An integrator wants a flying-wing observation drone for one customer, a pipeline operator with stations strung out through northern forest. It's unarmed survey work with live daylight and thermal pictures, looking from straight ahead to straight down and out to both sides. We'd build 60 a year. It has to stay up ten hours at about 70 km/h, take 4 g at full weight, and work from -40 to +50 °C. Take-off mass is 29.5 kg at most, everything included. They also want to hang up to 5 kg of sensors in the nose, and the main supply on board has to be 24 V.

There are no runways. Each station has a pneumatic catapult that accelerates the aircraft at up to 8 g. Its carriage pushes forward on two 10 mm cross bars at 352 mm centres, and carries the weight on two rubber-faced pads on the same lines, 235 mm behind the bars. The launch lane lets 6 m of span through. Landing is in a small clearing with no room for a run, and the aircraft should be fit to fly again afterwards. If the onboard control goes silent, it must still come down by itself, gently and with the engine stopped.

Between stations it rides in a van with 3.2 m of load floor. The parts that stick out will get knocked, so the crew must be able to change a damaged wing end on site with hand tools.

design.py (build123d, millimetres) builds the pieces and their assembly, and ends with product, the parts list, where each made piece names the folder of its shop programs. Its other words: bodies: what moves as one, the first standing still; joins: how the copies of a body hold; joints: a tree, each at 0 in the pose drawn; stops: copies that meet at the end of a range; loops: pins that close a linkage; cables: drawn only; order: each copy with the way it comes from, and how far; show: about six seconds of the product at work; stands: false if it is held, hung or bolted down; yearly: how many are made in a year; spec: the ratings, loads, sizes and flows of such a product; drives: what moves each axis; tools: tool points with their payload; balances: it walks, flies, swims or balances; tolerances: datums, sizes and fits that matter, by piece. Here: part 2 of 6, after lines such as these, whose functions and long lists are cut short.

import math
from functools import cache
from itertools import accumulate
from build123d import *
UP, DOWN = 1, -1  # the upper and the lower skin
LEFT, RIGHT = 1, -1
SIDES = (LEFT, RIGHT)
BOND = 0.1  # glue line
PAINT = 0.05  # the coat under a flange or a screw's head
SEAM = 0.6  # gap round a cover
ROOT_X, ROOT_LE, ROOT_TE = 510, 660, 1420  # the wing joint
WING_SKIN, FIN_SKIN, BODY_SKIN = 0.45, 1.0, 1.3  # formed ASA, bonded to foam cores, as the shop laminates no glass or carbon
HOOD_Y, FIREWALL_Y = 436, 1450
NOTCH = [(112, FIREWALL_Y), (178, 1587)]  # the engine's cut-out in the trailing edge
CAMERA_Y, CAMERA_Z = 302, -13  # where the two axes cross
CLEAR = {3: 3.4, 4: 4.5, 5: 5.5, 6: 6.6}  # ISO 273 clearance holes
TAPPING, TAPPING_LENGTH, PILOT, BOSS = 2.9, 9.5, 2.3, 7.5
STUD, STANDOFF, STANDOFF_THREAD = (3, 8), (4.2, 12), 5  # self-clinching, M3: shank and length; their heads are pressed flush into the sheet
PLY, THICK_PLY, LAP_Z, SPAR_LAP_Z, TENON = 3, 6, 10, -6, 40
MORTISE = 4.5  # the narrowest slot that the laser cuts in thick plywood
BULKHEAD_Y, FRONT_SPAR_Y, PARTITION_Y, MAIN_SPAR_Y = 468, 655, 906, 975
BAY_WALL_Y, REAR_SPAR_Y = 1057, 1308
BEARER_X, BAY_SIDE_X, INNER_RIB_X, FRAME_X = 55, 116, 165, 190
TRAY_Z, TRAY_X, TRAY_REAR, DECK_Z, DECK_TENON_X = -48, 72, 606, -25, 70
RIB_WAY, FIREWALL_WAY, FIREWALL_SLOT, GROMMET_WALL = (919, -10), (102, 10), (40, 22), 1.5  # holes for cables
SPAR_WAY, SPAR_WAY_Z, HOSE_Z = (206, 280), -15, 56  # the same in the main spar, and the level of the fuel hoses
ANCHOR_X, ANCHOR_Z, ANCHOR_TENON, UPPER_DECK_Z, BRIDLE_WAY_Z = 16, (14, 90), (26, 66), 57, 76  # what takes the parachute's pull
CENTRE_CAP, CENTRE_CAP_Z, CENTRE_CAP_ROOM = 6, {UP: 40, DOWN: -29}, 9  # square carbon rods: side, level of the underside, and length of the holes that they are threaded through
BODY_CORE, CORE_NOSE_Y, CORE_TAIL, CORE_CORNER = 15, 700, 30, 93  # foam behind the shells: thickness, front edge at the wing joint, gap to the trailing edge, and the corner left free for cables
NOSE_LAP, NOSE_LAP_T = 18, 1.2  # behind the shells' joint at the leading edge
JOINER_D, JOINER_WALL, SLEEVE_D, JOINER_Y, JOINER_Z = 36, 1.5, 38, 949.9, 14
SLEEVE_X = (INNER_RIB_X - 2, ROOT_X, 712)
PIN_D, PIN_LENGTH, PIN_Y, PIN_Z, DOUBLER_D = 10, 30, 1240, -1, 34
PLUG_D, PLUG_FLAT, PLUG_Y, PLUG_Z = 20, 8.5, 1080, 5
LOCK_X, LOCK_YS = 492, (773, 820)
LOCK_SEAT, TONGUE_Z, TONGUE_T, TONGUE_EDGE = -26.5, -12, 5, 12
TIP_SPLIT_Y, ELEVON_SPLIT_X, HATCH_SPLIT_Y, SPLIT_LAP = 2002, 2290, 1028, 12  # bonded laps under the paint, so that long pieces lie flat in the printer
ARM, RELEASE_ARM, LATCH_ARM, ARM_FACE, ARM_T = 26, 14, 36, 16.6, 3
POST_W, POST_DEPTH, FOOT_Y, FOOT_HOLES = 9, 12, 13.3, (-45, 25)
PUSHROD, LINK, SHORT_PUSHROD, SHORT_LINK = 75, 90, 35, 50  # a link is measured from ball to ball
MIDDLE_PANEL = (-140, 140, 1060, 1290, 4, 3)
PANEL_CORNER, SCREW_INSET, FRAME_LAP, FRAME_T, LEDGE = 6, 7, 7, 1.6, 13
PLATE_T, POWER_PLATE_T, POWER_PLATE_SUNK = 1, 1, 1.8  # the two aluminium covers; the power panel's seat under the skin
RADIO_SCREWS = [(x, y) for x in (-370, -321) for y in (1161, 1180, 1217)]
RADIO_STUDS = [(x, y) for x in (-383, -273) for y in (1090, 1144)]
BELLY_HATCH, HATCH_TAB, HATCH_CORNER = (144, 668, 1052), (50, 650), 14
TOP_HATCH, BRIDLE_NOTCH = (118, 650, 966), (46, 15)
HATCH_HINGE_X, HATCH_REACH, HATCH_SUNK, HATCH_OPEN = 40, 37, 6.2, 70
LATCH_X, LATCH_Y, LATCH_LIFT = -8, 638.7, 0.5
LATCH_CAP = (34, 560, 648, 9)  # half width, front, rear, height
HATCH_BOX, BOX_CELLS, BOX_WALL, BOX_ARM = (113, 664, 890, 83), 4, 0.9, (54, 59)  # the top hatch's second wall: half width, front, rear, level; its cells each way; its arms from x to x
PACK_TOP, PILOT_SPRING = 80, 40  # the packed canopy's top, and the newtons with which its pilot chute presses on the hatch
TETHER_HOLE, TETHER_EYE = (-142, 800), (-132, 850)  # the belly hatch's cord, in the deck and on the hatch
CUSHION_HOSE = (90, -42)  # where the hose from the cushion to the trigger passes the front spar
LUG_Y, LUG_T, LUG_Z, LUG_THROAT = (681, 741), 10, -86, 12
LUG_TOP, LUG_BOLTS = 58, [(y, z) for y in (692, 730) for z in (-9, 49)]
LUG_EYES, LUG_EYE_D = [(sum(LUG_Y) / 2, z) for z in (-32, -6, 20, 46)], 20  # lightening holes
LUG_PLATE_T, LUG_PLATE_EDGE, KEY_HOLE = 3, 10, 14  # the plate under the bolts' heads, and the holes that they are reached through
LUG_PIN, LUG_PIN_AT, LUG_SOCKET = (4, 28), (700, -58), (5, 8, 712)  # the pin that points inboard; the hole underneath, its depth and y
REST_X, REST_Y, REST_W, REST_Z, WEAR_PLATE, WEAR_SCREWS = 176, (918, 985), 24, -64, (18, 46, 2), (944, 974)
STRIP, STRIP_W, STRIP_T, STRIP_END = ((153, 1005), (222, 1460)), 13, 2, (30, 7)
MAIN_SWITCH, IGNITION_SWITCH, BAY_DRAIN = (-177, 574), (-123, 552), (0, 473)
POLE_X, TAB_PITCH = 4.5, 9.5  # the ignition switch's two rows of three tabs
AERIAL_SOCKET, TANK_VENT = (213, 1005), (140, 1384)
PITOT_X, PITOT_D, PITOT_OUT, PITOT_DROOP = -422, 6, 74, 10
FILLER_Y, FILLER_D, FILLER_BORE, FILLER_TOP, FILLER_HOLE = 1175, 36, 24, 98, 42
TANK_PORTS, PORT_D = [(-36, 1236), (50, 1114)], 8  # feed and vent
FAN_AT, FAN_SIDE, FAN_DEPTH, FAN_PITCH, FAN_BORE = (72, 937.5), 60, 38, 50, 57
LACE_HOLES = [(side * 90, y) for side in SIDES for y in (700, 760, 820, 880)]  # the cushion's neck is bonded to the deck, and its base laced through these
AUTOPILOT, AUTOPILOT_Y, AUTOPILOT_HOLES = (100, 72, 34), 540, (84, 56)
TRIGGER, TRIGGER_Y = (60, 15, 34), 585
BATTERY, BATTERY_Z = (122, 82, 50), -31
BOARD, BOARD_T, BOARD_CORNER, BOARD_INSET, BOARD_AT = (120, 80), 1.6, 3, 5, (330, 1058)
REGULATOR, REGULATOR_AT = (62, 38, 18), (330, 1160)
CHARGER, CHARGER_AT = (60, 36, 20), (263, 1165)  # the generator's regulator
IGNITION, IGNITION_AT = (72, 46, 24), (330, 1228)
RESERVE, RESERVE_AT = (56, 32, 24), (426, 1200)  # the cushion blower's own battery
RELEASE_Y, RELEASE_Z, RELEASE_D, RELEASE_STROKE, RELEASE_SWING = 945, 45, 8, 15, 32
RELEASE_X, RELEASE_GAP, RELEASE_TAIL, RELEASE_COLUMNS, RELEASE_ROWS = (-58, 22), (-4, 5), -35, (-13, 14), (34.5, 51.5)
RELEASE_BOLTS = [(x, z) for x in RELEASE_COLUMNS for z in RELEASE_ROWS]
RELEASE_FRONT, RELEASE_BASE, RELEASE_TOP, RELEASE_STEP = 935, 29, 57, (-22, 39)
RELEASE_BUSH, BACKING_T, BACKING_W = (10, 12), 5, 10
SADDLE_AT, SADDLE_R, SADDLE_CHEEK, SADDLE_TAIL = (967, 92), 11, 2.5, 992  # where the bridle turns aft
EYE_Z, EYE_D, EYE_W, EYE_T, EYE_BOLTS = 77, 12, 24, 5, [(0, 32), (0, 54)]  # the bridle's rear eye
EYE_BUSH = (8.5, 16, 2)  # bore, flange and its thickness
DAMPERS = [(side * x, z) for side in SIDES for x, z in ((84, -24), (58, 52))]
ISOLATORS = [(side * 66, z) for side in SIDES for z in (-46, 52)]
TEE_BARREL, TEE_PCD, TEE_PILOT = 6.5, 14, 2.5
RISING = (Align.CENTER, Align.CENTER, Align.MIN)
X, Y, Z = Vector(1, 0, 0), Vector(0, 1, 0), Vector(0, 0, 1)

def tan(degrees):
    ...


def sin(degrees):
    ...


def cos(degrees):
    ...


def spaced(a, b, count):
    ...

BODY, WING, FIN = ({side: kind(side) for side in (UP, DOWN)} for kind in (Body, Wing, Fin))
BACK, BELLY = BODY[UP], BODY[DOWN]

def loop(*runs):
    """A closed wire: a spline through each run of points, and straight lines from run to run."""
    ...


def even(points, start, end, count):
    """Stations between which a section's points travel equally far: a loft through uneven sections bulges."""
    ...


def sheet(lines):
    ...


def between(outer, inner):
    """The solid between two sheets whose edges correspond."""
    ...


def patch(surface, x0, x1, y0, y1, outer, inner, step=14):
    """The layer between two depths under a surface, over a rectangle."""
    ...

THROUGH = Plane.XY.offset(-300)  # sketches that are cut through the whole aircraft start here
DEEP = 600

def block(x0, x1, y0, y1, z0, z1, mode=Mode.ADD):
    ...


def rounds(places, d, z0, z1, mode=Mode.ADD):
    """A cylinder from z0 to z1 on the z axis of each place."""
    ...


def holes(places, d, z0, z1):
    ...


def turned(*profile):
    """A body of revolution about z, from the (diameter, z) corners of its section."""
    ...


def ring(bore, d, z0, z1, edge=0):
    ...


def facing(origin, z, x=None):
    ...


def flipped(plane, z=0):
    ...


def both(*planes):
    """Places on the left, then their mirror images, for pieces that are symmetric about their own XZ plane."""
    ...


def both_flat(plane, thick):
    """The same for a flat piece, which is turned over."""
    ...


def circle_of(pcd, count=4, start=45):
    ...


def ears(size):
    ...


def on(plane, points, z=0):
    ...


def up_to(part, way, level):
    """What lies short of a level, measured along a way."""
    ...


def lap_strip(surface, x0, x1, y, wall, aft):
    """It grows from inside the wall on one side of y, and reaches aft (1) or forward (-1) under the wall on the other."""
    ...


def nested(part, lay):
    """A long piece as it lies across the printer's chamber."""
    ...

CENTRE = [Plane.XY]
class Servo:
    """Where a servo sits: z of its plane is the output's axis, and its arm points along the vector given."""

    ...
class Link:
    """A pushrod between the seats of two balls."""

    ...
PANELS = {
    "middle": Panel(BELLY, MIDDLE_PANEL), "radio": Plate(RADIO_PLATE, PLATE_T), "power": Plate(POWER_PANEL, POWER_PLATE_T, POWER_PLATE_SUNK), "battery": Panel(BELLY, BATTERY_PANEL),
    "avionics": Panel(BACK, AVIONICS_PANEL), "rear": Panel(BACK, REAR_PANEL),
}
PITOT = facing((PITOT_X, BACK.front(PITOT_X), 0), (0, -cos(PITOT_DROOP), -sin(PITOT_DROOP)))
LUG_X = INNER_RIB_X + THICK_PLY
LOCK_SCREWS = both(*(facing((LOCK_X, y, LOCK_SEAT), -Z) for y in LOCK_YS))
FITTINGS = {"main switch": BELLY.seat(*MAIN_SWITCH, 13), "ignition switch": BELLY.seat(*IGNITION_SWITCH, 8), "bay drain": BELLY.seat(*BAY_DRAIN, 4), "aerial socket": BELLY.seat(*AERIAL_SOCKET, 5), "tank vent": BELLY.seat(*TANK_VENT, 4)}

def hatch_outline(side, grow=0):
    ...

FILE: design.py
# ---------------------------------------------------------------- centre frame


class Web:
    """An upright plywood web that stands on a line of the plan; in its own plane x runs along it and y up."""

    def __init__(self, origin, heading, thick=PLY, surfaces=BODY, depth=BODY_SKIN):
        heading = Vector(heading).normalized()
        self.plane, self.thick, self.surfaces, self.depth = Plane(origin, heading, heading.cross(Z)), thick, surfaces, depth + BOND
        self.places = both_flat(self.plane, thick)

    def run(self, x):
        """How far along the web the station x lies."""
        return (x - self.plane.origin.X) / self.plane.x_dir.X

    def edge(self, s, side, sunk=0):
        faces = (self.plane.from_local_coords((s, 0, z)) for z in (0, self.thick))
        return side * min(side * self.surfaces[side].at(p.X, p.Y, self.depth + sunk).Z for p in faces)

    def middle(self, s):
        return (self.edge(s, UP) + self.edge(s, DOWN)) / 2

    def outline(self, start, end, sunk=(0, 0), nose=False):
        stations = [start + (end - start) * t ** (2 if nose else 1) for t in spaced(0, 1, 61)]
        top, bottom = ([Vector(s, self.edge(s, side, depth)) for s in stations] for side, depth in zip((UP, DOWN), sunk))
        add(Face(loop(bottom, top[::-1])))

    def lighten(self, start, end, count=1, margin=14):
        step = (end - start + 2 * margin) / count
        for left in (start + k * step for k in range(count)):
            right = left + step - 2 * margin
            low, high = (side * min(side * self.edge(s, side) - margin for s in (left, right)) for side in (DOWN, UP))
            cut_out(left, right, low, high, min(0.45 * (high - low), 0.45 * (right - left), 20))


def cut_out(x0, x1, y0, y1, corner=0, mode=Mode.SUBTRACT):
    with Locations(((x0 + x1) / 2, (y0 + y1) / 2)):
        if corner:
            RectangleRounded(abs(x1 - x0), abs(y1 - y0), corner, mode=mode)
        else:
            Rectangle(abs(x1 - x0), abs(y1 - y0), mode=mode)


def slot(x0, x1, y0, y1):
    """A mortise or a half lap, with its glue line."""
    cut_out(min(x0, x1) - BOND, max(x0, x1) + BOND, min(y0, y1) - BOND, max(y0, y1) + BOND)


def tenon(x0, x1, y0, y1):
    cut_out(x0, x1, y0, y1, mode=Mode.ADD)


def pierce(points, d):
    with Locations(*points):
        Circle(d / 2, mode=Mode.SUBTRACT)


ROOT_RIB_X = ROOT_X - THICK_PLY
BULKHEAD, MAIN_SPAR, FIREWALL = (Web((0, y), X, THICK_PLY) for y in (BULKHEAD_Y, MAIN_SPAR_Y, FIREWALL_Y))
FRONT_SPAR, PARTITION, BAY_WALL, REAR_SPAR = (Web((0, y), X) for y in (FRONT_SPAR_Y, PARTITION_Y, BAY_WALL_Y, REAR_SPAR_Y))
BEARER, BAY_SIDE = (Web((x, 0), Y) for x in (BEARER_X, BAY_SIDE_X))
ANCHOR_RIB, INNER_RIB, ROOT_RIB = (Web((x, 0), Y, THICK_PLY) for x in (ANCHOR_X, INNER_RIB_X, ROOT_RIB_X))
CHEEK = Web(Vector(NOTCH[0]) + X * 0.2, Vector(NOTCH[1]) - Vector(NOTCH[0]), depth=BODY_SKIN - BOND / 2)
GROMMET_SPOTS = [(side * FIREWALL_WAY[0], FIREWALL_WAY[1]) for side in SIDES]
PRONG_HOLES = [(x + u, z + v) for x, z in ISOLATORS for u, v in circle_of(TEE_PCD, start=0)]
CROSS_WEBS = {FRONT_SPAR: LAP_Z, MAIN_SPAR: SPAR_LAP_Z, BAY_WALL: LAP_Z, REAR_SPAR: LAP_Z, FIREWALL: -3}  # level of each half lap
SPAR_TENONS = {MAIN_SPAR: (-12, 32), REAR_SPAR: (-9, 5)}
BEARER_TENON, DECK_TOP = (-72, -56), DECK_Z + PLY
BAY_TENONS = (710, 850)
CENTRE_CAPS = {side: Plane((0, MAIN_SPAR_Y + BOND, z)) for side, z in CENTRE_CAP_Z.items()}
ANCHOR_NECK = (UPPER_DECK_Z + PLY + BOND, ANCHOR_Z[1])  # of an anchor rib, where it passes through the main spar


def latch_servo(side):
    z = BODY[side].at(LATCH_X, LATCH_Y).Z + side * (LATCH_LIFT - ARM_FACE + ARM_T)
    return Servo(Plane((LATCH_X, LATCH_Y, z), X * side, Z * side), Y)


LATCH_SERVOS = {side: latch_servo(side) for side in (DOWN, UP)}
RELEASE_SEAT = Plane((RELEASE_TAIL, RELEASE_Y, RELEASE_Z + 2))
RELEASE_SERVO = Servo(Plane((RELEASE_TAIL - SHORT_LINK - RELEASE_ARM * sin(RELEASE_SWING), MAIN_SPAR_Y - THICK_PLY - FOOT_Y, RELEASE_Z + 2 - ARM_FACE)), (sin(RELEASE_SWING), -cos(RELEASE_SWING), 0), RELEASE_ARM)
FAN_SCREWS = [(FAN_AT[0] + x, FAN_AT[1] + y) for x, y in circle_of(FAN_PITCH * math.sqrt(2))]
AUTOPILOT_SCREWS = [(i * AUTOPILOT_HOLES[0] / 2, AUTOPILOT_Y + j * AUTOPILOT_HOLES[1] / 2) for i in SIDES for j in SIDES]
TRAY_HOLES = AUTOPILOT_SCREWS + [(x, TRIGGER_Y) for x, _ in ears(TRIGGER)]


def rib_laps(web):
    for side in SIDES:
        slot(side * INNER_RIB_X, side * (INNER_RIB_X + THICK_PLY), CROSS_WEBS[web], -150)


def root_tenons(web):
    for side in SIDES:
        tenon(side * (ROOT_RIB_X - 1), side * (ROOT_X - 0.3), *SPAR_TENONS[web])


def bracket_holes(servo):
    pierce([(bolt.origin.X, bolt.origin.Z) for bolt in servo.bolts], CLEAR[3])


def make_nose_bulkhead():
    with BuildPart() as bulkhead:
        with BuildSketch():
            BULKHEAD.outline(-158, 158)
            pierce(DAMPERS, CLEAR[4])
            pierce([(0, CAMERA_Z)], 36)
            for side in SIDES:
                slot(side * BEARER_X, side * (BEARER_X + MORTISE), *BEARER_TENON)
        extrude(amount=THICK_PLY)
    return bulkhead.part


def make_tray_bearer():
    front, rear = BULKHEAD_Y + BOND, FRONT_SPAR_Y - PLY - BOND
    with BuildPart() as bearer:
        with BuildSketch():
            BEARER.outline(front, rear)
            cut_out(front, rear, TRAY_Z, 150)
            tenon(BULKHEAD_Y - THICK_PLY, FRONT_SPAR_Y, *BEARER_TENON)
            tenon(AUTOPILOT_Y - TENON / 2, AUTOPILOT_Y + TENON / 2, TRAY_Z - 1, TRAY_Z + PLY)
        extrude(amount=PLY)
    return bearer.part


def make_tray():
    with BuildPart() as tray:
        with BuildSketch():
            cut_out(-TRAY_X, TRAY_X, BULKHEAD_Y + 20, TRAY_REAR, 8, Mode.ADD)
            for side in SIDES:
                slot(side * BEARER_X, side * (BEARER_X + PLY), AUTOPILOT_Y - TENON / 2, AUTOPILOT_Y + TENON / 2)
        extrude(amount=PLY)
        rounds(TRAY_HOLES, BOSS, PLY - TAPPING_LENGTH, 0)
        holes(TRAY_HOLES, PILOT, PLY - TAPPING_LENGTH, PLY)
    return tray.part


def make_front_spar():
    with BuildPart() as spar:
        with BuildSketch():
            FRONT_SPAR.outline(-440, 440)
            rib_laps(FRONT_SPAR)
            for servo in LATCH_SERVOS.values():
                bracket_holes(servo)
            for side in SIDES:
                slot(side * BEARER_X, side * (BEARER_X + PLY), *BEARER_TENON)
                slot(side * DECK_TENON_X, side * (DECK_TENON_X + TENON), DECK_Z, DECK_TOP)
                FRONT_SPAR.lighten(*sorted((side * 194, side * 390)), 2)
            pierce([(PITOT_X, (FRONT_SPAR_Y - PLY / 2 - PITOT.origin.Y) * tan(PITOT_DROOP))], PITOT_D + 2)
            pierce([CUSHION_HOSE], 6)
        extrude(amount=PLY)
    return spar.part


def make_main_spar():
    with BuildPart() as spar:
        with BuildSketch():
            MAIN_SPAR.outline(BOND - ROOT_RIB_X, ROOT_RIB_X - BOND)
            root_tenons(MAIN_SPAR)
            rib_laps(MAIN_SPAR)
            pierce(RELEASE_BOLTS, CLEAR[5])
            bracket_holes(RELEASE_SERVO)
            for side in SIDES:
                for z in (DECK_Z, UPPER_DECK_Z):
                    slot(side * DECK_TENON_X, side * (DECK_TENON_X + TENON), z, z + MORTISE)
                slot(side * ANCHOR_X, side * (ANCHOR_X + THICK_PLY), *ANCHOR_NECK)
                cut_out(side * SPAR_WAY[0], side * SPAR_WAY[1], SPAR_WAY_Z - 7, SPAR_WAY_Z + 7, 6)
        extrude(amount=THICK_PLY)
    return spar.part


def make_centre_cap():
    """A bought carbon rod, bonded straight along the main spar's rear face: the two carry the wings' 470 N m at 4 g across the body, at 190 MPa."""
    with BuildPart() as cap:
        block(1 - ROOT_RIB_X, ROOT_RIB_X - 1, 0, CENTRE_CAP, 0, CENTRE_CAP)
    return cap.part


def make_anchor_rib():
    """Its jaw holds the release block, and its ends lead the block's moment into partition and bay wall."""
    front, spar, wall = PARTITION_Y + BOND, MAIN_SPAR_Y - THICK_PLY - BOND, BAY_WALL_Y - PLY - BOND
    low, (neck, top) = ANCHOR_Z[0], ANCHOR_NECK
    with BuildPart() as rib:
        with BuildSketch():
            Polygon((front, low), (spar, low), (spar, neck), (wall, neck), (wall, top), (spar - 14, top), (spar - 24, BRIDLE_WAY_Z), (front, BRIDLE_WAY_Z), align=None)
            tenon(PARTITION_Y - PLY, front + 1, *ANCHOR_TENON)
            tenon(wall - 1, BAY_WALL_Y, neck + 4, top - 6)
            slot(RELEASE_FRONT, spar, RELEASE_BASE, RELEASE_TOP)
        extrude(amount=THICK_PLY)
    return rib.part


def make_upper_deck():
    """With main spar and bay wall as its flanges, it takes the bridle's pull aft to the inner ribs."""
    half = INNER_RIB_X - BOND
    with BuildPart() as deck:
        with BuildSketch():
            tenon(-half, half, MAIN_SPAR_Y + BOND, BAY_WALL_Y - PLY - BOND)
            for side in SIDES:
                tenon(side * DECK_TENON_X, side * (DECK_TENON_X + TENON), MAIN_SPAR_Y - THICK_PLY, BAY_WALL_Y)
        extrude(amount=PLY)
    return deck.part


def make_deck():
    half = INNER_RIB_X - BOND
    with BuildPart() as deck:
        with BuildSketch():
            tenon(-half, half, FRONT_SPAR_Y + BOND, MAIN_SPAR_Y - THICK_PLY - BOND)
            for side in SIDES:
                tenon(side * DECK_TENON_X, side * (DECK_TENON_X + TENON), FRONT_SPAR_Y - PLY, MAIN_SPAR_Y)
                for y in BAY_TENONS:
                    slot(side * BAY_SIDE_X, side * (BAY_SIDE_X + PLY), y - TENON / 2, y + TENON / 2)
            slot(-TENON, TENON / 2, PARTITION_Y - PLY, PARTITION_Y)
            pierce([FAN_AT], FAN_BORE - 4)
            pierce([*FAN_SCREWS, *LACE_HOLES, TETHER_HOLE], CLEAR[4])
        extrude(amount=PLY)
    return deck.part


def make_partition():
    half = INNER_RIB_X - BOND
    with BuildPart() as partition:
        with BuildSketch():
            PARTITION.outline(-half, half)
            cut_out(-half, half, DECK_TOP, -150)
            tenon(-TENON, TENON / 2, DECK_Z, DECK_TOP + 1)
            cut_out(-ANCHOR_X, ANCHOR_X, BRIDLE_WAY_Z, 150, 8)  # the bridle leaves here
            for side in SIDES:
                slot(side * ANCHOR_X, side * (ANCHOR_X + THICK_PLY), *ANCHOR_TENON)
                cut_out(side * (BOX_ARM[0] - 1.5), side * (BOX_ARM[1] + 1.5), HATCH_BOX[3], 150, 2)  # the top hatch's arms
        extrude(amount=PLY)
    return partition.part


def make_bay_side():
    front, rear = FRONT_SPAR_Y + BOND, PARTITION_Y - PLY - BOND
    with BuildPart() as wall:
        with BuildSketch():
            BAY_SIDE.outline(front, rear)
            cut_out(front, rear, DECK_TOP, -150)
            for y in BAY_TENONS:
                tenon(y - TENON / 2, y + TENON / 2, DECK_Z, DECK_TOP + 1)
            pierce(LUG_BOLTS, KEY_HOLE)  # with the parachute out, a key reaches the lug's bolts
        extrude(amount=PLY)
    return wall.part


def make_bay_wall():
    """It shuts the tank's bay in front, and stands on the middle frame."""
    frame = MIDDLE_PANEL[1] + FRAME_LAP + 1
    with BuildPart() as wall:
        with BuildSketch():
            BAY_WALL.outline(-frame, frame, sunk=(0, FRAME_T + BOND))
            for side in SIDES:
                BAY_WALL.outline(*sorted((side * frame, side * FRAME_X)))
                slot(side * DECK_TENON_X, side * (DECK_TENON_X + TENON), UPPER_DECK_Z, UPPER_DECK_Z + PLY)
                slot(side * ANCHOR_X, side * (ANCHOR_X + THICK_PLY), ANCHOR_NECK[0] + 4, ANCHOR_NECK[1] - 6)
            rib_laps(BAY_WALL)
        extrude(amount=PLY)
    return wall.part


def make_rear_spar():
    with BuildPart() as spar:
        with BuildSketch():
            REAR_SPAR.outline(BOND - ROOT_RIB_X, ROOT_RIB_X - BOND)
            root_tenons(REAR_SPAR)
            rib_laps(REAR_SPAR)
            pierce([(x, HOSE_Z) for x, _ in TANK_PORTS], 12)
            for side in SIDES:
                REAR_SPAR.lighten(*sorted((side * 195, side * 400)), 2, 11)
        extrude(amount=PLY)
    return spar.part


def make_firewall():
    with BuildPart() as wall:
        with BuildSketch():
            FIREWALL.outline(-FRAME_X, FRAME_X)
            rib_laps(FIREWALL)
            pierce(ISOLATORS, TEE_BARREL + BOND)
            pierce(PRONG_HOLES, TEE_PILOT)
            pierce(EYE_BOLTS, CLEAR[5])
            pierce([(TANK_PORTS[0][0], HOSE_Z)], 12)
            with Locations(*GROMMET_SPOTS):
                SlotOverall(*(size + 2 * (GROMMET_WALL + BOND) for size in FIREWALL_SLOT), rotation=90, mode=Mode.SUBTRACT)
        extrude(amount=THICK_PLY)
    return wall.part


def make_inner_rib():
    with BuildPart() as rib:
        with BuildSketch():
            INNER_RIB.outline(FRONT_SPAR_Y - 30, FIREWALL_Y + 70)
            for web, level in CROSS_WEBS.items():
                slot(web.plane.origin.Y - web.thick, web.plane.origin.Y, level, 150)
            for z in CENTRE_CAP_Z.values():  # each cap is threaded in clear of its glue, and then clamped to the spar
                slot(MAIN_SPAR_Y, MAIN_SPAR_Y + CENTRE_CAP_ROOM, z, z + CENTRE_CAP)
            pierce(LUG_BOLTS, CLEAR[6])
            pierce([(JOINER_Y, JOINER_Z)], SLEEVE_D + 2 * BOND)
            pierce([RIB_WAY], 14)
            INNER_RIB.lighten(818, 896, margin=22)
            INNER_RIB.lighten(992, 1036, margin=30)
            INNER_RIB.lighten(1330, 1420, 1, 12)
        extrude(amount=THICK_PLY)
    return rib.part


def root_rib_sketch(web):
    """What the two ribs at the wing joint have in common."""
    web.outline(ROOT_LE + 6, ROOT_TE - 22, nose=True)
    pierce([(JOINER_Y, JOINER_Z)], SLEEVE_D + 2 * BOND)
    pierce([(PIN_Y, PIN_Z)], PIN_D + 2 * BOND)
    with Locations((PLUG_Y, PLUG_Z)):
        add(plug_section(BOND), mode=Mode.SUBTRACT)
    slot(LOCK_YS[0] - TONGUE_EDGE, LOCK_YS[1] + TONGUE_EDGE, TONGUE_Z, TONGUE_Z + TONGUE_T)
    web.lighten(ROOT_LE + 34, LOCK_YS[0] - 2 * TONGUE_EDGE, margin=10)


def plug_section(grow):
    """A circle with a flat, which clocks each half of the wing's connector in its rib."""
    with BuildSketch() as section:
        Circle(PLUG_D / 2 + grow)
        cut_out(PLUG_FLAT + grow, PLUG_D, -PLUG_D, PLUG_D)
    return section.sketch


def make_root_rib():
    with BuildPart() as rib:
        with BuildSketch():
            root_rib_sketch(ROOT_RIB)
            for start, end in ((850, 912), (995, 1050), (1112, 1190)):
                ROOT_RIB.lighten(start, end, margin=15)
            for web, (low, high) in SPAR_TENONS.items():
                slot(web.plane.origin.Y - max(web.thick, MORTISE), web.plane.origin.Y, low, high)
            cut_out(JOINER_Y, MAIN_SPAR_Y, JOINER_Z - 8, JOINER_Z + 8)  # the sleeve lies against the spar
        extrude(amount=THICK_PLY)
    return rib.part


def make_tail_cheek():
    """Closes the side of the engine's cut-out."""
    with BuildPart() as cheek:
        with BuildSketch():
            CHEEK.outline(2, 0.87 * math.dist(*NOTCH))
        extrude(amount=PLY)
    return cheek.part


def make_firewall_grommet():
    with BuildPart() as grommet:
        for grow, z0, z1 in ((GROMMET_WALL, 0, THICK_PLY), (2 * GROMMET_WALL, THICK_PLY, THICK_PLY + GROMMET_WALL)):
            with BuildSketch(Plane.XY.offset(z0)):
                SlotOverall(*(size + 2 * grow for size in FIREWALL_SLOT), rotation=90)
                SlotOverall(*FIREWALL_SLOT, rotation=90, mode=Mode.SUBTRACT)
            extrude(amount=z1 - z0)
    return grommet.part


# ---------------------------------------------------------------- what backs the centre shells

# The shop has no hot wire: all cores come cut and pocketed from a foam cutter
BAY_X = (INNER_RIB_X + THICK_PLY + BOND, ROOT_RIB_X - BOND)


def lining(side, xs, fronts, rear):
    """Foam bonded behind a shell, so that heat and air loads don't bulge it; fronts: its front edge at each end."""
    outer = [[BODY[side].at(x, y, BODY_SKIN + BOND) for y in spaced(front, rear, 17)] for x, front in zip(spaced(*xs, 44), spaced(*fronts, 44))]
    return between(*(sheet([[point - Z * (side * drop) for point in line] for line in outer]) for drop in (0, BODY_CORE)))


def notch(x0, x1, y0, y1):
    block(x0, x1, y0, y1, -DEEP / 2, DEEP / 2, Mode.SUBTRACT)


def make_front_core(side, hand):
    with BuildPart() as foam:
        add(lining(side, BAY_X, (FRONT_SPAR_Y + BOND, CORE_NOSE_Y), MAIN_SPAR_Y - THICK_PLY - BOND))
        if side == DOWN:
            notch(INNER_RIB_X, LUG_X + LUG_T + 1, LUG_Y[0] - 1, LUG_Y[1] + 1)
            notch(LOCK_X - 11, ROOT_X, LOCK_YS[0] - TONGUE_EDGE - 1, LOCK_YS[1] + TONGUE_EDGE + 1)
        if (side, hand) == (DOWN, RIGHT):
            add(mirror(PANELS["battery"].prism(FRAME_LAP + 0.5), Plane.YZ, mode=Mode.PRIVATE), mode=Mode.SUBTRACT)
    return handed(foam.part, hand)


def make_middle_core(hand):
    """Under the upper shell; the lower one is stiffened there by a panel's frame."""
    front = MAIN_SPAR_Y + CENTRE_CAP + 2 * BOND
    with BuildPart() as foam:
        add(lining(UP, BAY_X, (front, front), REAR_SPAR_Y - PLY - BOND))
        notch(INNER_RIB_X, FRAME_X + 1, BAY_WALL_Y - PLY - BOND, BAY_WALL_Y + BOND)
        notch(ROOT_RIB_X - THICK_PLY - 1, ROOT_X, PIN_Y - DOUBLER_D / 2 - 1, PIN_Y + DOUBLER_D / 2 + 1)
    return handed(foam.part, hand)


def make_roof_core():
    """Over the tank."""
    front = BAY_WALL_Y + BOND
    with BuildPart() as foam:
        add(lining(UP, (BOND - INNER_RIB_X, INNER_RIB_X - BOND), (front, front), REAR_SPAR_Y - PLY - BOND))
        holes([(0, FILLER_Y)], FILLER_HOLE + 12, 0, DEEP)
    return foam.part


def make_tail_core(hand):
    """It fills the trailing edge behind the rear spar."""
    inboard, front = FRAME_X + 2, REAR_SPAR_Y + BOND
    with BuildPart() as foam:
        add(between(*(sheet([[surface.at(x, y, BODY_SKIN + BOND) for y in spaced(front, surface.rear(x) - CORE_TAIL, 9)] for x in spaced(inboard, BAY_X[1], 14)]) for surface in (BACK, BELLY))))
        upright([(inboard - 1, front - 1), (inboard + CORE_CORNER, front - 1), (inboard - 1, front + CORE_CORNER)], Mode.SUBTRACT)
    return handed(foam.part, hand)


def nose_lap_line(x, depth):
    """Round the inside of the leading edge, from the upper shell to the lower."""
    runs, end = [], BACK.front(x) + NOSE_LAP
    for surface in (BACK, BELLY):
        nose = surface.nose(x, depth)
        runs.append([surface.at(x, nose + (end - nose) * (1 - cos(a)), depth) for a in spaced(0, 90, 7)])
    return runs[0][:0:-1] + [(runs[0][0] + runs[1][0]) / 2] + runs[1][1:]


def make_nose_lap(hand):
    """Both shells are bonded to it, so that they don't meet edge to edge alone."""
    top = BODY_SKIN + 2 * BOND
    stations = even(lambda x: nose_lap_line(x, 0), INNER_RIB_X, ROOT_RIB_X - 1, 30)
    with BuildPart() as lap:
        add(between(*(sheet([nose_lap_line(hand * x, depth) for x in stations]) for depth in (top, top + NOSE_LAP_T))))
        if hand == RIGHT:
            holes([PITOT], PITOT_D + 0.4, -10, 0)
    return lap.part


# ---------------------------------------------------------------- wing joint

SLEEVES = both(*(facing((x, JOINER_Y, JOINER_Z), X) for x in SLEEVE_X[:2]))
JOINERS = both(facing((SLEEVE_X[0] + 2, JOINER_Y, JOINER_Z), X))
PINS = both(facing((ROOT_X - PIN_LENGTH / 2, PIN_Y, PIN_Z), X))
DOUBLERS = both(facing((ROOT_RIB_X, PIN_Y, PIN_Z), -X), facing((ROOT_X + THICK_PLY, PIN_Y, PIN_Z), X))
SOCKETS, PLUGS = (both(facing((ROOT_X, PLUG_Y, PLUG_Z), way)) for way in (-X, X))
TONGUES = both(Plane((LOCK_X, sum(LOCK_YS) / 2, TONGUE_Z)))
TONGUE_HOLES = [(0, y - sum(LOCK_YS) / 2) for y in LOCK_YS]


def make_sleeve(length):
    return ring(JOINER_D + 0.1, SLEEVE_D, 0, length)


def make_joiner():
    return ring(JOINER_D - 2 * JOINER_WALL, JOINER_D, 0, SLEEVE_X[2] - SLEEVE_X[0] - 4)


def make_pin_doubler():
    with BuildPart() as doubler:
        with BuildSketch():
            Circle(DOUBLER_D / 2)
            pierce([(0, 0)], PIN_D + 2 * BOND)
        extrude(amount=THICK_PLY)
    return doubler.part


def make_wing_connector(plug):
    """Half of a blind-mating connector: the plug's keyed nose finds the socket's funnel, whose insert floats 0.8 each way."""
    flange, nose = THICK_PLY + BOND, 12 if plug else 12.4
    with BuildPart() as half:
        extrude(plug_section(0), flange)
        add(turned((0, flange), (PLUG_D + 6, flange), (PLUG_D + 6, flange + 2), (PLUG_D - 4, flange + 2), (10, 24), (0, 24)))
        with BuildPart(mode=Mode.ADD if plug else Mode.SUBTRACT):
            add(turned((0, -8), (nose - 2, -8), (nose, -6), (nose, 0), (0, 0)) if plug else turned((0, 0), (nose, 0), (nose, 8.5), (0, 8.5)))
            block(nose / 2 - 1.2, nose, -nose, nose, -9, 9, Mode.SUBTRACT)
        if not plug:
            add(turned((0, 0), (nose + 3, 0), (nose - 3, 3), (0, 3)), mode=Mode.SUBTRACT)
    return half.part


def make_lock_tongue():
    half, shoulder = (LOCK_YS[1] - LOCK_YS[0]) / 2 + TONGUE_EDGE, ROOT_X + THICK_PLY + BOND - LOCK_X
    with BuildPart() as tongue:
        with BuildSketch():
            cut_out(-9, shoulder + 6, -half, half, 4, Mode.ADD)
            cut_out(shoulder, shoulder + 12, -half - 9, half + 9, 2, Mode.ADD)
            pierce(TONGUE_HOLES, 4)
        extrude(amount=TONGUE_T)
    return tongue.part


@cache
def make_left_lock_block():
    x0, x1, y0, y1 = LOCK_X - 10, ROOT_RIB_X - BOND, LOCK_YS[0] - TONGUE_EDGE, LOCK_YS[1] + TONGUE_EDGE
    with BuildPart() as pad:
        add(patch(BELLY, x0, x1, y0, y1, BODY_SKIN + BOND, 22))
        split(bisect_by=Plane.XY.offset(TONGUE_Z), keep=Keep.BOTTOM)
        holes(LOCK_SCREWS[:2], CLEAR[4], -20, 0)
        holes(LOCK_SCREWS[:2], 9, 0, 5)
    return pad.part


def make_right_lock_block():
    return mirror(make_left_lock_block(), Plane.YZ)


# ---------------------------------------------------------------- hatches, latches and the canopy release


def hatch_axis(side):
    """z along the hinge, x aft, y into the body."""
    y = (PARTITION_Y if side == UP else MAIN_SPAR_Y) + BOND + HATCH_REACH
    return Plane((0, y, BODY[side].at(0, y).Z - side * HATCH_SUNK), Y, -X * side)


HATCH_AXES = {side: hatch_axis(side) for side in (DOWN, UP)}
HATCH_BRACKETS = [axis.offset(way * HATCH_HINGE_X) for axis in HATCH_AXES.values() for way in SIDES]
HATCH_TONGUE, HATCH_PIN, FORK_THROAT = 6, 14, 2.9


def make_hatch_bracket():
    """A fork: the skin keeps the shut hatch's pins in it, and cushion or pilot chute levers them out once the hatch has swung to its stop."""
    with BuildPart() as bracket:
        with BuildSketch():
            Circle(3.8)
            Polygon((-HATCH_REACH, -2), (0, -3.8), (0, 0), (13 * cos(HATCH_OPEN), 13 * sin(HATCH_OPEN)), (-6, 15), (-HATCH_REACH, 22), align=None)
            pierce([(0, 0)], 3.3)
            Polygon(*[(x, way * y) for way in SIDES for x, y in ((0, FORK_THROAT / 2), (2.2, FORK_THROAT / 2), (4, 2.2))[::-way]], align=None, mode=Mode.SUBTRACT)
        extrude(amount=HATCH_TONGUE / 2, both=True)
        block(-HATCH_REACH, 3 - HATCH_REACH, -2, 22, -12, 12)
    return bracket.part


def hatch_knuckle():
    """Two ears, and between them the pad that meets the bracket's stop."""
    with BuildPart() as knuckle:
        block(-7, 13, 1.1 - HATCH_SUNK, 0, -HATCH_PIN / 2, HATCH_PIN / 2)
        rounds(CENTRE, 8, -HATCH_PIN / 2, HATCH_PIN / 2)
        block(-8, 5, -9, 9, -HATCH_TONGUE / 2 - 0.3, HATCH_TONGUE / 2 + 0.3, Mode.SUBTRACT)
        holes(CENTRE, 3.1, -HATCH_PIN, HATCH_PIN)
    return knuckle.part


def hatch_box():
    """A second wall and webs make the top hatch a box, which the pilot chute's spring can't bow; two arms lead from it to the knuckles."""
    (half, front, rear, floor), (_, y, z) = HATCH_BOX, HATCH_AXES[UP].origin
    pitch = [(size - BOX_WALL) / BOX_CELLS for size in (2 * half, rear - front)]
    with BuildPart() as box:
        block(-half, half, front, rear, floor, floor + 30)
        with Locations((0, (front + rear) / 2, floor + BOX_WALL)), GridLocations(*pitch, BOX_CELLS, BOX_CELLS):
            Box(pitch[0] - BOX_WALL, pitch[1] - BOX_WALL, 30, align=RISING, mode=Mode.SUBTRACT)
            Cylinder(6, 4, mode=Mode.SUBTRACT)  # the powder's way out
        for side in SIDES:
            with BuildSketch(Plane.YZ.offset(side * BOX_ARM[0])):
                Polygon((rear - 20, floor), (rear, floor), (y + 7, z - 4), (y + 7, floor + 30), (rear - 20, floor + 30), align=None)
            extrude(amount=side * (BOX_ARM[1] - BOX_ARM[0]))
            block(side * (HATCH_HINGE_X + HATCH_PIN / 2 - 1), side * (BOX_ARM[0] + 1), y - 7, y + 7, z - 4, floor + 30)
        holes([HATCH_AXES[UP]], 3.1, -half, half)
        add(patch(BACK, -half - 4, half + 4, front - 4, y + 12, -30, 0.7), mode=Mode.SUBTRACT)
    return box.part


TETHER_SEAT = BELLY.plane(*TETHER_EYE, 5.5)


def hatch_ribs():
    """They stiffen the belly hatch; its cord is tied to the eye."""
    (half, front, _), last = BELLY_HATCH, HATCH_AXES[DOWN].origin.Y - HATCH_REACH - 22
    with BuildPart() as ribs:
        for y in spaced(front + 22, last, 3):
            add(patch(BELLY, 20 - half, half - 20, y - 0.8, y + 0.8, 0.6, 5))
        for x in (-HATCH_HINGE_X, HATCH_HINGE_X):
            add(patch(BELLY, x - 0.8, x + 0.8, front + 18, last + 4, 0.7, 7))
    with BuildPart() as eye:
        with BuildSketch(Plane.YZ):
            Circle(5)
            Polygon((-5, 0), (5, 0), (10, 4.8), (-10, 4.8), align=None)
            cut_out(-11, 11, 4.8, 6)
            pierce([(0, 0)], 4)
        extrude(amount=2, both=True)
    return [ribs.part, TETHER_SEAT * eye.part]


@cache
def hatch(side):
    surface, (half, _, rear) = BODY[side], TOP_HATCH if side == UP else BELLY_HATCH
    with BuildPart() as lid:
        add(patch(surface, -half - 6, half + 6, HATCH_TAB[1] - 6, rear + 6, 0, BODY_SKIN))
        extrude(THROUGH * hatch_outline(side, -SEAM), DEEP, mode=Mode.INTERSECT)
        add(hatch_box() if side == UP else hatch_ribs())
        with Locations(*(HATCH_AXES[side].offset(way * HATCH_HINGE_X) for way in SIDES)):
            add(hatch_knuckle())
        arm = LATCH_SERVOS[side].plane.offset(ARM_FACE - ARM_T - 0.03).origin
        with BuildSketch(Plane.XY.offset(arm.Z)), Locations((LATCH_X, LATCH_Y + LATCH_ARM - 7)):  # the pad that the latch bears on
            RectangleRounded(20, 22, 8)
        extrude(amount=-15 * side)
        if side == UP:
            with BuildSketch(THROUGH), Locations((0, rear)):
                RectangleRounded(BRIDLE_NOTCH[0], 2 * BRIDLE_NOTCH[1], 3)
            extrude(amount=DEEP, mode=Mode.SUBTRACT)
    return lid.part


def make_belly_hatch():
    return up_to(hatch(DOWN), Y, HATCH_SPLIT_Y)

def make_belly_hatch_tail():
    """Its laps lie between and beside the knuckles."""
    clear, half = HATCH_PIN / 2 + 1, BELLY_HATCH[0] - HATCH_CORNER
    with BuildPart() as tail:
        add(up_to(hatch(DOWN), -Y, -HATCH_SPLIT_Y - BOND))
        for x0, x1 in ((-half, -HATCH_HINGE_X - clear), (clear - HATCH_HINGE_X, HATCH_HINGE_X - clear), (HATCH_HINGE_X + clear, half)):
            add(lap_strip(BELLY, x0, x1, HATCH_SPLIT_Y, BODY_SKIN, -1))
    return tail.part


def make_top_hatch():
    return hatch(UP)


def make_latch_cap():
    half, front, rear, tall = LATCH_CAP
    length, plane = rear - front, BELLY.plane(0, (front + rear) / 2)
    with BuildPart() as cap:
        with BuildSketch(plane.offset(-3)):
            RectangleRounded(2 * half + 3, length + 2, 9)
        extrude(amount=tall + 3, taper=12)
        fillet(cap.faces().sort_by(Axis.Z)[0].edges(), 2)
        with BuildSketch(plane.offset(tall - 1.6)):  # the arm swings out of the rear
            cut_out(4 - half, half - 4, -length / 2 + 22, length / 2 - 4, 4, Mode.ADD)
            tenon(LATCH_X - 7, half + 4, -length / 2 - 4, -length / 2 + 18)
            tenon(LATCH_X - 7, half - 4, -length / 2 - 4, 0)
        extrude(amount=-tall - 3, mode=Mode.SUBTRACT)
        add(patch(BELLY, -half - 9, half + 9, front - 9, rear + 9, -BOND, 9), mode=Mode.SUBTRACT)
        holes([LATCH_SERVOS[DOWN].plane], 3, ARM_FACE, ARM_FACE + tall)  # for the arm screw's key; a label covers it
    return cap.part


RELEASE_LINK = Link(RELEASE_SERVO.ball, RELEASE_SEAT, rod=SHORT_PUSHROD)
RELEASE_PIN = Plane((RELEASE_TAIL, RELEASE_Y, RELEASE_Z))
RELEASE_BLOCK = Plane((0, RELEASE_Y, RELEASE_Z))
RELEASE_BUSHES = [facing((x, RELEASE_Y, RELEASE_Z), way) for x, way in zip(RELEASE_GAP, (-X, X))]
BACKING, BRIDLE_EYE = facing((0, MAIN_SPAR_Y + BACKING_T, 0), -Y), facing((0, FIREWALL_Y + PAINT + EYE_T, 0), -Y)
BACKINGS = on(BACKING, [(0, z) for z in RELEASE_ROWS])


def make_release_block():
    """About the middle of the pin's bore; the spliced loops of the bridle's two legs lie on the pin in the gap."""
    front, rear = RELEASE_FRONT - RELEASE_Y, MAIN_SPAR_Y - THICK_PLY - RELEASE_Y
    base, top, step = (z - RELEASE_Z for z in (RELEASE_BASE, RELEASE_TOP, RELEASE_STEP[1]))
    with BuildPart() as body:
        with BuildSketch(Plane.XY.offset(base)):
            cut_out(*RELEASE_X, front, rear, 3, Mode.ADD)
            with Locations((sum(RELEASE_GAP) / 2, 0)):
                SlotOverall(32, RELEASE_GAP[1] - RELEASE_GAP[0], rotation=90, mode=Mode.SUBTRACT)
        extrude(amount=top - base)
        block(RELEASE_X[0], RELEASE_STEP[0], front, rear, step, top, Mode.SUBTRACT)
        with BuildSketch(Plane.XY.offset(step)):  # guides the pin's tail, and stops it at both ends
            SlotCenterPoint((RELEASE_TAIL - RELEASE_STROKE / 2, 0), (RELEASE_TAIL, 0), 3.2)
        extrude(amount=-4, mode=Mode.SUBTRACT)
        holes([facing((0, 0, 0), X)], RELEASE_BUSH[0], RELEASE_STEP[0], RELEASE_X[1])
        bolts = [facing((x, rear, z - RELEASE_Z), -Y) for x, z in RELEASE_BOLTS]
        holes(bolts, 5, 0, 11)
        holes(bolts, 4.2, 0, 14)
    return body.part


def make_release_pin():
    """About the tapped hole in its tail."""
    d, tip = RELEASE_D - 0.04, RELEASE_GAP[0] - 1 + RELEASE_STROKE - RELEASE_TAIL
    with BuildPart() as pin:
        with Locations(facing((0, 0, 0), X)):
            add(turned((0, -6), (d - 1, -6), (d, -5.5), (d, tip - 1), (d - 2, tip), (0, tip)))
        block(-6, 6, -d, d, 2, d, Mode.SUBTRACT)
        holes(CENTRE, 3, -d, d)
    return pin.part


def make_release_bush():
    return ring(RELEASE_D, RELEASE_BUSH[0], 0, RELEASE_BUSH[1], 0.2)


def make_bridle_saddle():
    """The bridle turns aft over it, clear of the shell's edge; it bears on the main spar."""
    half, face = ANCHOR_X + THICK_PLY, MAIN_SPAR_Y - THICK_PLY - BOND
    y, z = SADDLE_AT
    with BuildPart() as saddle:
        for x0, x1, rise in ((-half, half, 0), (-half, 2 - ANCHOR_X, SADDLE_CHEEK), (ANCHOR_X - 2, half, SADDLE_CHEEK)):
            with BuildSketch(Plane.YZ.offset(x0)):
                with Locations(SADDLE_AT):
                    Circle(SADDLE_R + rise)
                Polygon((y, z), (SADDLE_TAIL, z), (SADDLE_TAIL, BACK.at(0, SADDLE_TAIL).Z + 1.2), (y, z + SADDLE_R + rise), align=None)
            extrude(amount=x1 - x0)
        add(patch(BACK, -2 * half, 2 * half, TOP_HATCH[2] - BOND, SADDLE_TAIL + 5, -BOND, BODY_SKIN + 0.3), mode=Mode.SUBTRACT)
        add(patch(BACK, -2 * half, 2 * half, face, SADDLE_TAIL + 5, 1, 30), mode=Mode.SUBTRACT)
        for side in SIDES:
            block(side * (ANCHOR_X - BOND), side * 2 * half, y - 20, y + 20, 0, ANCHOR_Z[1] + BOND, Mode.SUBTRACT)
    return saddle.part


def make_backing_plate():
    """One for each row of bolts; the upper centre cap runs between the two."""
    with BuildPart() as plate:
        with BuildSketch():
            cut_out(RELEASE_COLUMNS[0] - 7, RELEASE_COLUMNS[1] + 7, -BACKING_W / 2, BACKING_W / 2, 3, Mode.ADD)
            pierce([(x, 0) for x in RELEASE_COLUMNS], CLEAR[5])
        extrude(amount=BACKING_T)
    return plate.part


def make_bridle_eye():
    """The rear leg runs through it to the pin, so that the aircraft hangs level and one pin frees both legs."""
    with BuildPart() as eye:
        with BuildSketch():
            SlotCenterPoint((0, (EYE_BOLTS[0][1] + EYE_Z) / 2), (0, EYE_Z), EYE_W)
            pierce([(0, EYE_Z)], EYE_D)
            pierce(EYE_BOLTS, CLEAR[5])
        extrude(amount=EYE_T)
    return eye.part


def make_eye_bush():
    """Its rounded lips keep the bridle from chafing."""
    bore, flange, flange_t = EYE_BUSH
    with BuildPart() as bush:
        add(turned((bore, -flange_t), (flange, -flange_t), (flange, 0), (EYE_D - 2 * BOND, 0), (EYE_D - 2 * BOND, EYE_T), (bore, EYE_T)))
        fillet(bush.edges().filter_by(GeomType.CIRCLE).group_by(SortBy.RADIUS)[0], 1.2)
    return bush.part


PILOT_CHUTE = Vector(0, sum(HATCH_BOX[1:3]) / 2, HATCH_BOX[3])


def make_parachute():
    """The canopy packed in its bag; the pilot chute's spring presses its cap against the hatch, and throws the hatch open."""
    with BuildPart() as pack:
        block(3 - BAY_SIDE_X, BAY_SIDE_X - 3, FRONT_SPAR_Y + 10, PARTITION_Y - 12, DECK_TOP, PACK_TOP)
        fillet(pack.edges(), 22)
        rounds([PILOT_CHUTE], 72, -20, 0)
    return pack.part


def make_cushion():
    """Folded, with the neck that the fan blows into; filled, it is 1000 long and 420 deep, lies under the centre of gravity, and gives 200 before the fins touch."""
    with BuildPart() as pack:
        block(-122, 122, BELLY_HATCH[1] + 24, MAIN_SPAR_Y - 10, -60, DECK_Z - BOND)
        fillet(pack.edges(), 12)
        block(-130, 130, PARTITION_Y - 6, MAIN_SPAR_Y, DECK_Z - 7, 0, Mode.SUBTRACT)
        rounds([FAN_AT], FAN_BORE, DECK_Z - 20, DECK_Z - BOND)
        holes([FAN_AT], FAN_BORE - 4, DECK_Z - 16, DECK_Z)
    return pack.part


def make_fan():
    with BuildPart() as fan:
        with BuildSketch(Plane.XY, Plane.XY.offset(FAN_DEPTH - 4)):
            RectangleRounded(FAN_SIDE, FAN_SIDE, 4)
        extrude(amount=4)
        rounds(CENTRE, FAN_SIDE - 0.4, 0, FAN_DEPTH)
        holes(CENTRE, FAN_BORE, 0, FAN_DEPTH)
        holes(circle_of(FAN_PITCH * math.sqrt(2)), 4.3, 0, FAN_DEPTH)
        rounds(CENTRE, 31, 0, FAN_DEPTH - 0.5)
        with PolarLocations(22, 3), Locations((0, 0, 1.5)):
            Box(14.5, 3.8, 3)
        with PolarLocations(20.5, 7), Locations((0, 0, FAN_DEPTH - 11)):
            Box(12, 21, 1, rotation=(55, 0, 0))
    return fan.part


# ---------------------------------------------------------------- belly fittings

LUGS = Web((LUG_X, 0), Y, LUG_T).places
LUG_PLATES = Web((INNER_RIB_X - BOND - LUG_PLATE_T, 0), Y, LUG_PLATE_T).places
LUG_WASHERS = both(*(facing((LUG_PLATES[0].origin.X, y, z), -X) for y, z in LUG_BOLTS))
LUG_PINS = both(facing((LUG_X + LUG_T, *LUG_PIN_AT), -X))
LUG_HOLE = facing((LUG_SOCKET[2], LUG_Z, LUG_T / 2), -Y)
WEAR_PLATES = both(Plane((REST_X, sum(WEAR_SCREWS) / 2, REST_Z), X, -Z))
WEAR_HOLES = [(0, y - sum(WEAR_SCREWS) / 2) for y in WEAR_SCREWS]
STRIP_LAYS = {side: Rot(-8, side, 51 * side) for side in SIDES}


def make_launch_lug():
    """The catapult's carriage pushes in the throat. With its bolts out, the lug is drawn down through its slot in the shell."""
    (front, rear), throat = LUG_Y, LUG_Z + 18
    with BuildPart() as lug:
        with BuildSketch() as profile:
            Polygon((front, -48), (front + 24, LUG_Z), (rear, LUG_Z), (rear, LUG_TOP), (front, LUG_TOP), align=None)
            fillet(profile.vertices(), 6)
            with Locations((rear, throat)):
                SlotOverall(44, LUG_THROAT, mode=Mode.SUBTRACT)
            pierce(LUG_BOLTS, 6)
            pierce(LUG_EYES, LUG_EYE_D)
            pierce([LUG_PIN_AT], LUG_PIN[0])
        extrude(amount=LUG_T)
        holes([LUG_HOLE], LUG_SOCKET[0], -LUG_SOCKET[1], 0)
    return lug.part


def make_lug_plate():
    """Bonded to the inner rib; it spreads the bolts' pull and shear over the plywood."""
    (front, low), (rear, high) = min(LUG_BOLTS), max(LUG_BOLTS)
    with BuildPart() as plate:
        with BuildSketch():
            cut_out(front - LUG_PLATE_EDGE, rear + LUG_PLATE_EDGE, low - LUG_PLATE_EDGE, high + LUG_PLATE_EDGE, 6, Mode.ADD)
            cut_out(front + 4, rear - 4, low + 8, high - 8, 12)
            pierce(LUG_BOLTS, CLEAR[6])
        extrude(amount=LUG_PLATE_T)
    return plate.part


@cache
def make_left_rest():
    front, rear = REST_Y
    with BuildPart() as rest:
        with BuildSketch(Plane.XY.offset(REST_Z)):
            cut_out(REST_X - REST_W / 2 + 2, REST_X + REST_W / 2 - 2, front + 10, rear - 1, 6, Mode.ADD)
        with BuildSketch(Plane.XY.offset(REST_Z + 18)):
            cut_out(REST_X - REST_W / 2 - 2, REST_X + REST_W / 2 + 2, front - 4, rear + 3, 10, Mode.ADD)
        loft()
        add(patch(BELLY, REST_X - 22, REST_X + 22, front - 12, rear + 12, -BOND, 18), mode=Mode.SUBTRACT)
        holes([(REST_X, y) for y in WEAR_SCREWS], PILOT, REST_Z, REST_Z + 9)
    return rest.part


def make_right_rest():
    return mirror(make_left_rest(), Plane.YZ)


def make_wear_plate():
    with BuildPart() as plate:
        with BuildSketch():
            RectangleRounded(*WEAR_PLATE[:2], 5)
            pierce(WEAR_HOLES, CLEAR[3])
        extrude(amount=WEAR_PLATE[2])
    return plate.part


@cache
def cradle_strip():
    start, end = (Vector(point) for point in STRIP)
    with BuildPart() as strip:
        add(patch(BELLY, start.X - 16, end.X + 24, start.Y - 8, end.Y + 12, -STRIP_T, -BOND))
        with BuildSketch(Plane((end.X, end.Y, THROUGH.origin.Z), start - end, Z)):
            length, half = (end - start).length, STRIP_W / 2
            Polygon((0, -half), (length - 26, -half), (length, -2), (length, 2), (length - 26, half), (0, half), align=None)
            SlotOverall(*STRIP_END, rotation=90)
        extrude(amount=DEEP, mode=Mode.INTERSECT)
    return strip.part


def make_left_strip():
    return nested(cradle_strip(), STRIP_LAYS[LEFT])


def make_right_strip():
    return nested(mirror(cradle_strip(), Plane.YZ), STRIP_LAYS[RIGHT])


def make_main_switch():
    with BuildPart() as switch:
        block(-7.5, 7.5, -10.5, 10.5, 0, 2)
        fillet(switch.edges().filter_by(Axis.Z), 1)
        block(-6.2, 6.2, -9.2, 9.2, -12.5, 0)
        with BuildSketch(Plane.YZ):
            Polygon((-8, 2), (8, 2), (8, 5), (0, 3.2), (-8, 2.4), align=None)
        extrude(amount=5, both=True)
        with BuildSketch(Plane.YZ):  # snap wedges
            Polygon((-9, -8), (9, -8), (10.6, -2.2), (-10.6, -2.2), align=None)
        extrude(amount=2.5, both=True)
        for y in (0, 7):
            block(-2.4, 2.4, y - 0.4, y + 0.4, -20, -12)
    return switch.part


SWITCH_BACK = FITTINGS["ignition switch"].to_local_coords(BELLY.seat(*IGNITION_SWITCH, 8, BODY_SKIN).origin).Z


def make_ignition_switch():
    with BuildPart() as switch:
        add(turned((0, -5), (16, -5), (16, SWITCH_BACK), (12, SWITCH_BACK), (12, 7), (11, 7.5), (4, 7.5), (6, 23), (4, 25), (0, 25)))
        block(-8.7, 8.7, -14.5, 14.5, -25, -5)
        with Locations((0, 0, -33)), GridLocations(2 * POLE_X, TAB_PITCH, 2, 3):
            Box(6.2, 0.8, 9, align=RISING)
    return switch.part


NIPPLE_NUTS = [flipped(BELLY.seat(*spot, 4, BODY_SKIN)) for spot in (BAY_DRAIN, TANK_VENT)]
AERIAL_NUT = flipped(BELLY.seat(*AERIAL_SOCKET, 4.6, BODY_SKIN))


def make_nipple():
    return turned((2, -10), (3.2, -10), (3.2, -5), (4, -5), (4, PAINT), (8, PAINT), (8, 1.6), (4, 1.6), (4, 7), (2, 7))


def make_aerial_socket():
    """An SMA jack, for testing the transmitter on the ground."""
    return turned((0, -12), (6.35, -12), (6.35, PAINT), (10, PAINT), (10, 2.4), (6.35, 2.4), (6.35, 13), (4.6, 13), (4.6, 11), (0, 11))


def make_pitot_socket():
    face = FRONT_SPAR_Y - PLY - BOND
    with BuildPart() as socket:
        block(PITOT_X - 13, PITOT_X + 13, face - 2.5, face, -8, 20)
        rounds([PITOT], 12, PITOT.origin.Y - face - 3, -NOSE_LAP - 6)  # it comes down with the frame, behind the nose lap
        split(bisect_by=Plane.XZ.offset(-face), keep=Keep.TOP)
        holes([PITOT], PITOT_D + 0.1, -50, 0)
    return socket.part


def make_pitot():
    """Its mouth takes the ram pressure, and the ring of holes behind it the static pressure."""
    with BuildPart() as probe:
        add(turned((2.5, -50), (PITOT_D, -50), (PITOT_D, 4), (10, 4), (10, 9), (PITOT_D, 12), (PITOT_D, PITOT_OUT - 5), (PITOT_D - 1, PITOT_OUT - 1.5), (3.2, PITOT_OUT), (2.5, PITOT_OUT)))
        holes([facing((x, y, PITOT_OUT - 4 * PITOT_D), (x / 3, y / 3, 0)) for x, y in circle_of(PITOT_D)], 1, -1, 0)
    return probe.part


# ---------------------------------------------------------------- panels and what they carry


BOARD_HOLES = [(i * (BOARD[0] / 2 - BOARD_INSET), j * (BOARD[1] / 2 - BOARD_INSET)) for i in (-1, 0, 1) for j in SIDES]
EAR_T = 2
BOARD_SEAT = PANELS["power"].inside(BOARD_AT, STANDOFF[1] - POWER_PLATE_T)
STANDOFFS, BOARD_SCREWS = (on(BOARD_SEAT, BOARD_HOLES, z) for z in (-STANDOFF[1], BOARD_T))
POWER_UNITS = {REGULATOR: PANELS["power"].inside(REGULATOR_AT), IGNITION: PANELS["power"].inside(IGNITION_AT), CHARGER: PANELS["power"].inside(CHARGER_AT, turn=90), RESERVE: PANELS["power"].inside(RESERVE_AT, turn=90)}
UNIT_STUDS = [stud for size, plane in POWER_UNITS.items() for stud in on(plane, ears(size), -POWER_PLATE_T)]
BATTERY_AT = Plane((*PANELS["battery"].centre, BATTERY_Z))
BATTERY_POSTS = [(0, side * (BATTERY[1] / 2 + 5)) for side in SIDES]
PLATE, RADIO_HOLES, RADIO_EARS = PANELS["radio"].plane, PANELS["radio"].local(RADIO_SCREWS), PANELS["radio"].local(RADIO_STUDS)
PLATE_STUDS = [PANELS["radio"].inside(spot, -PLATE_T) for spot in RADIO_STUDS]
GNSS_AT = Plane((*PANELS["avionics"].centre, BACK.at(*PANELS["avionics"].centre).Z - 5), X, -Z)
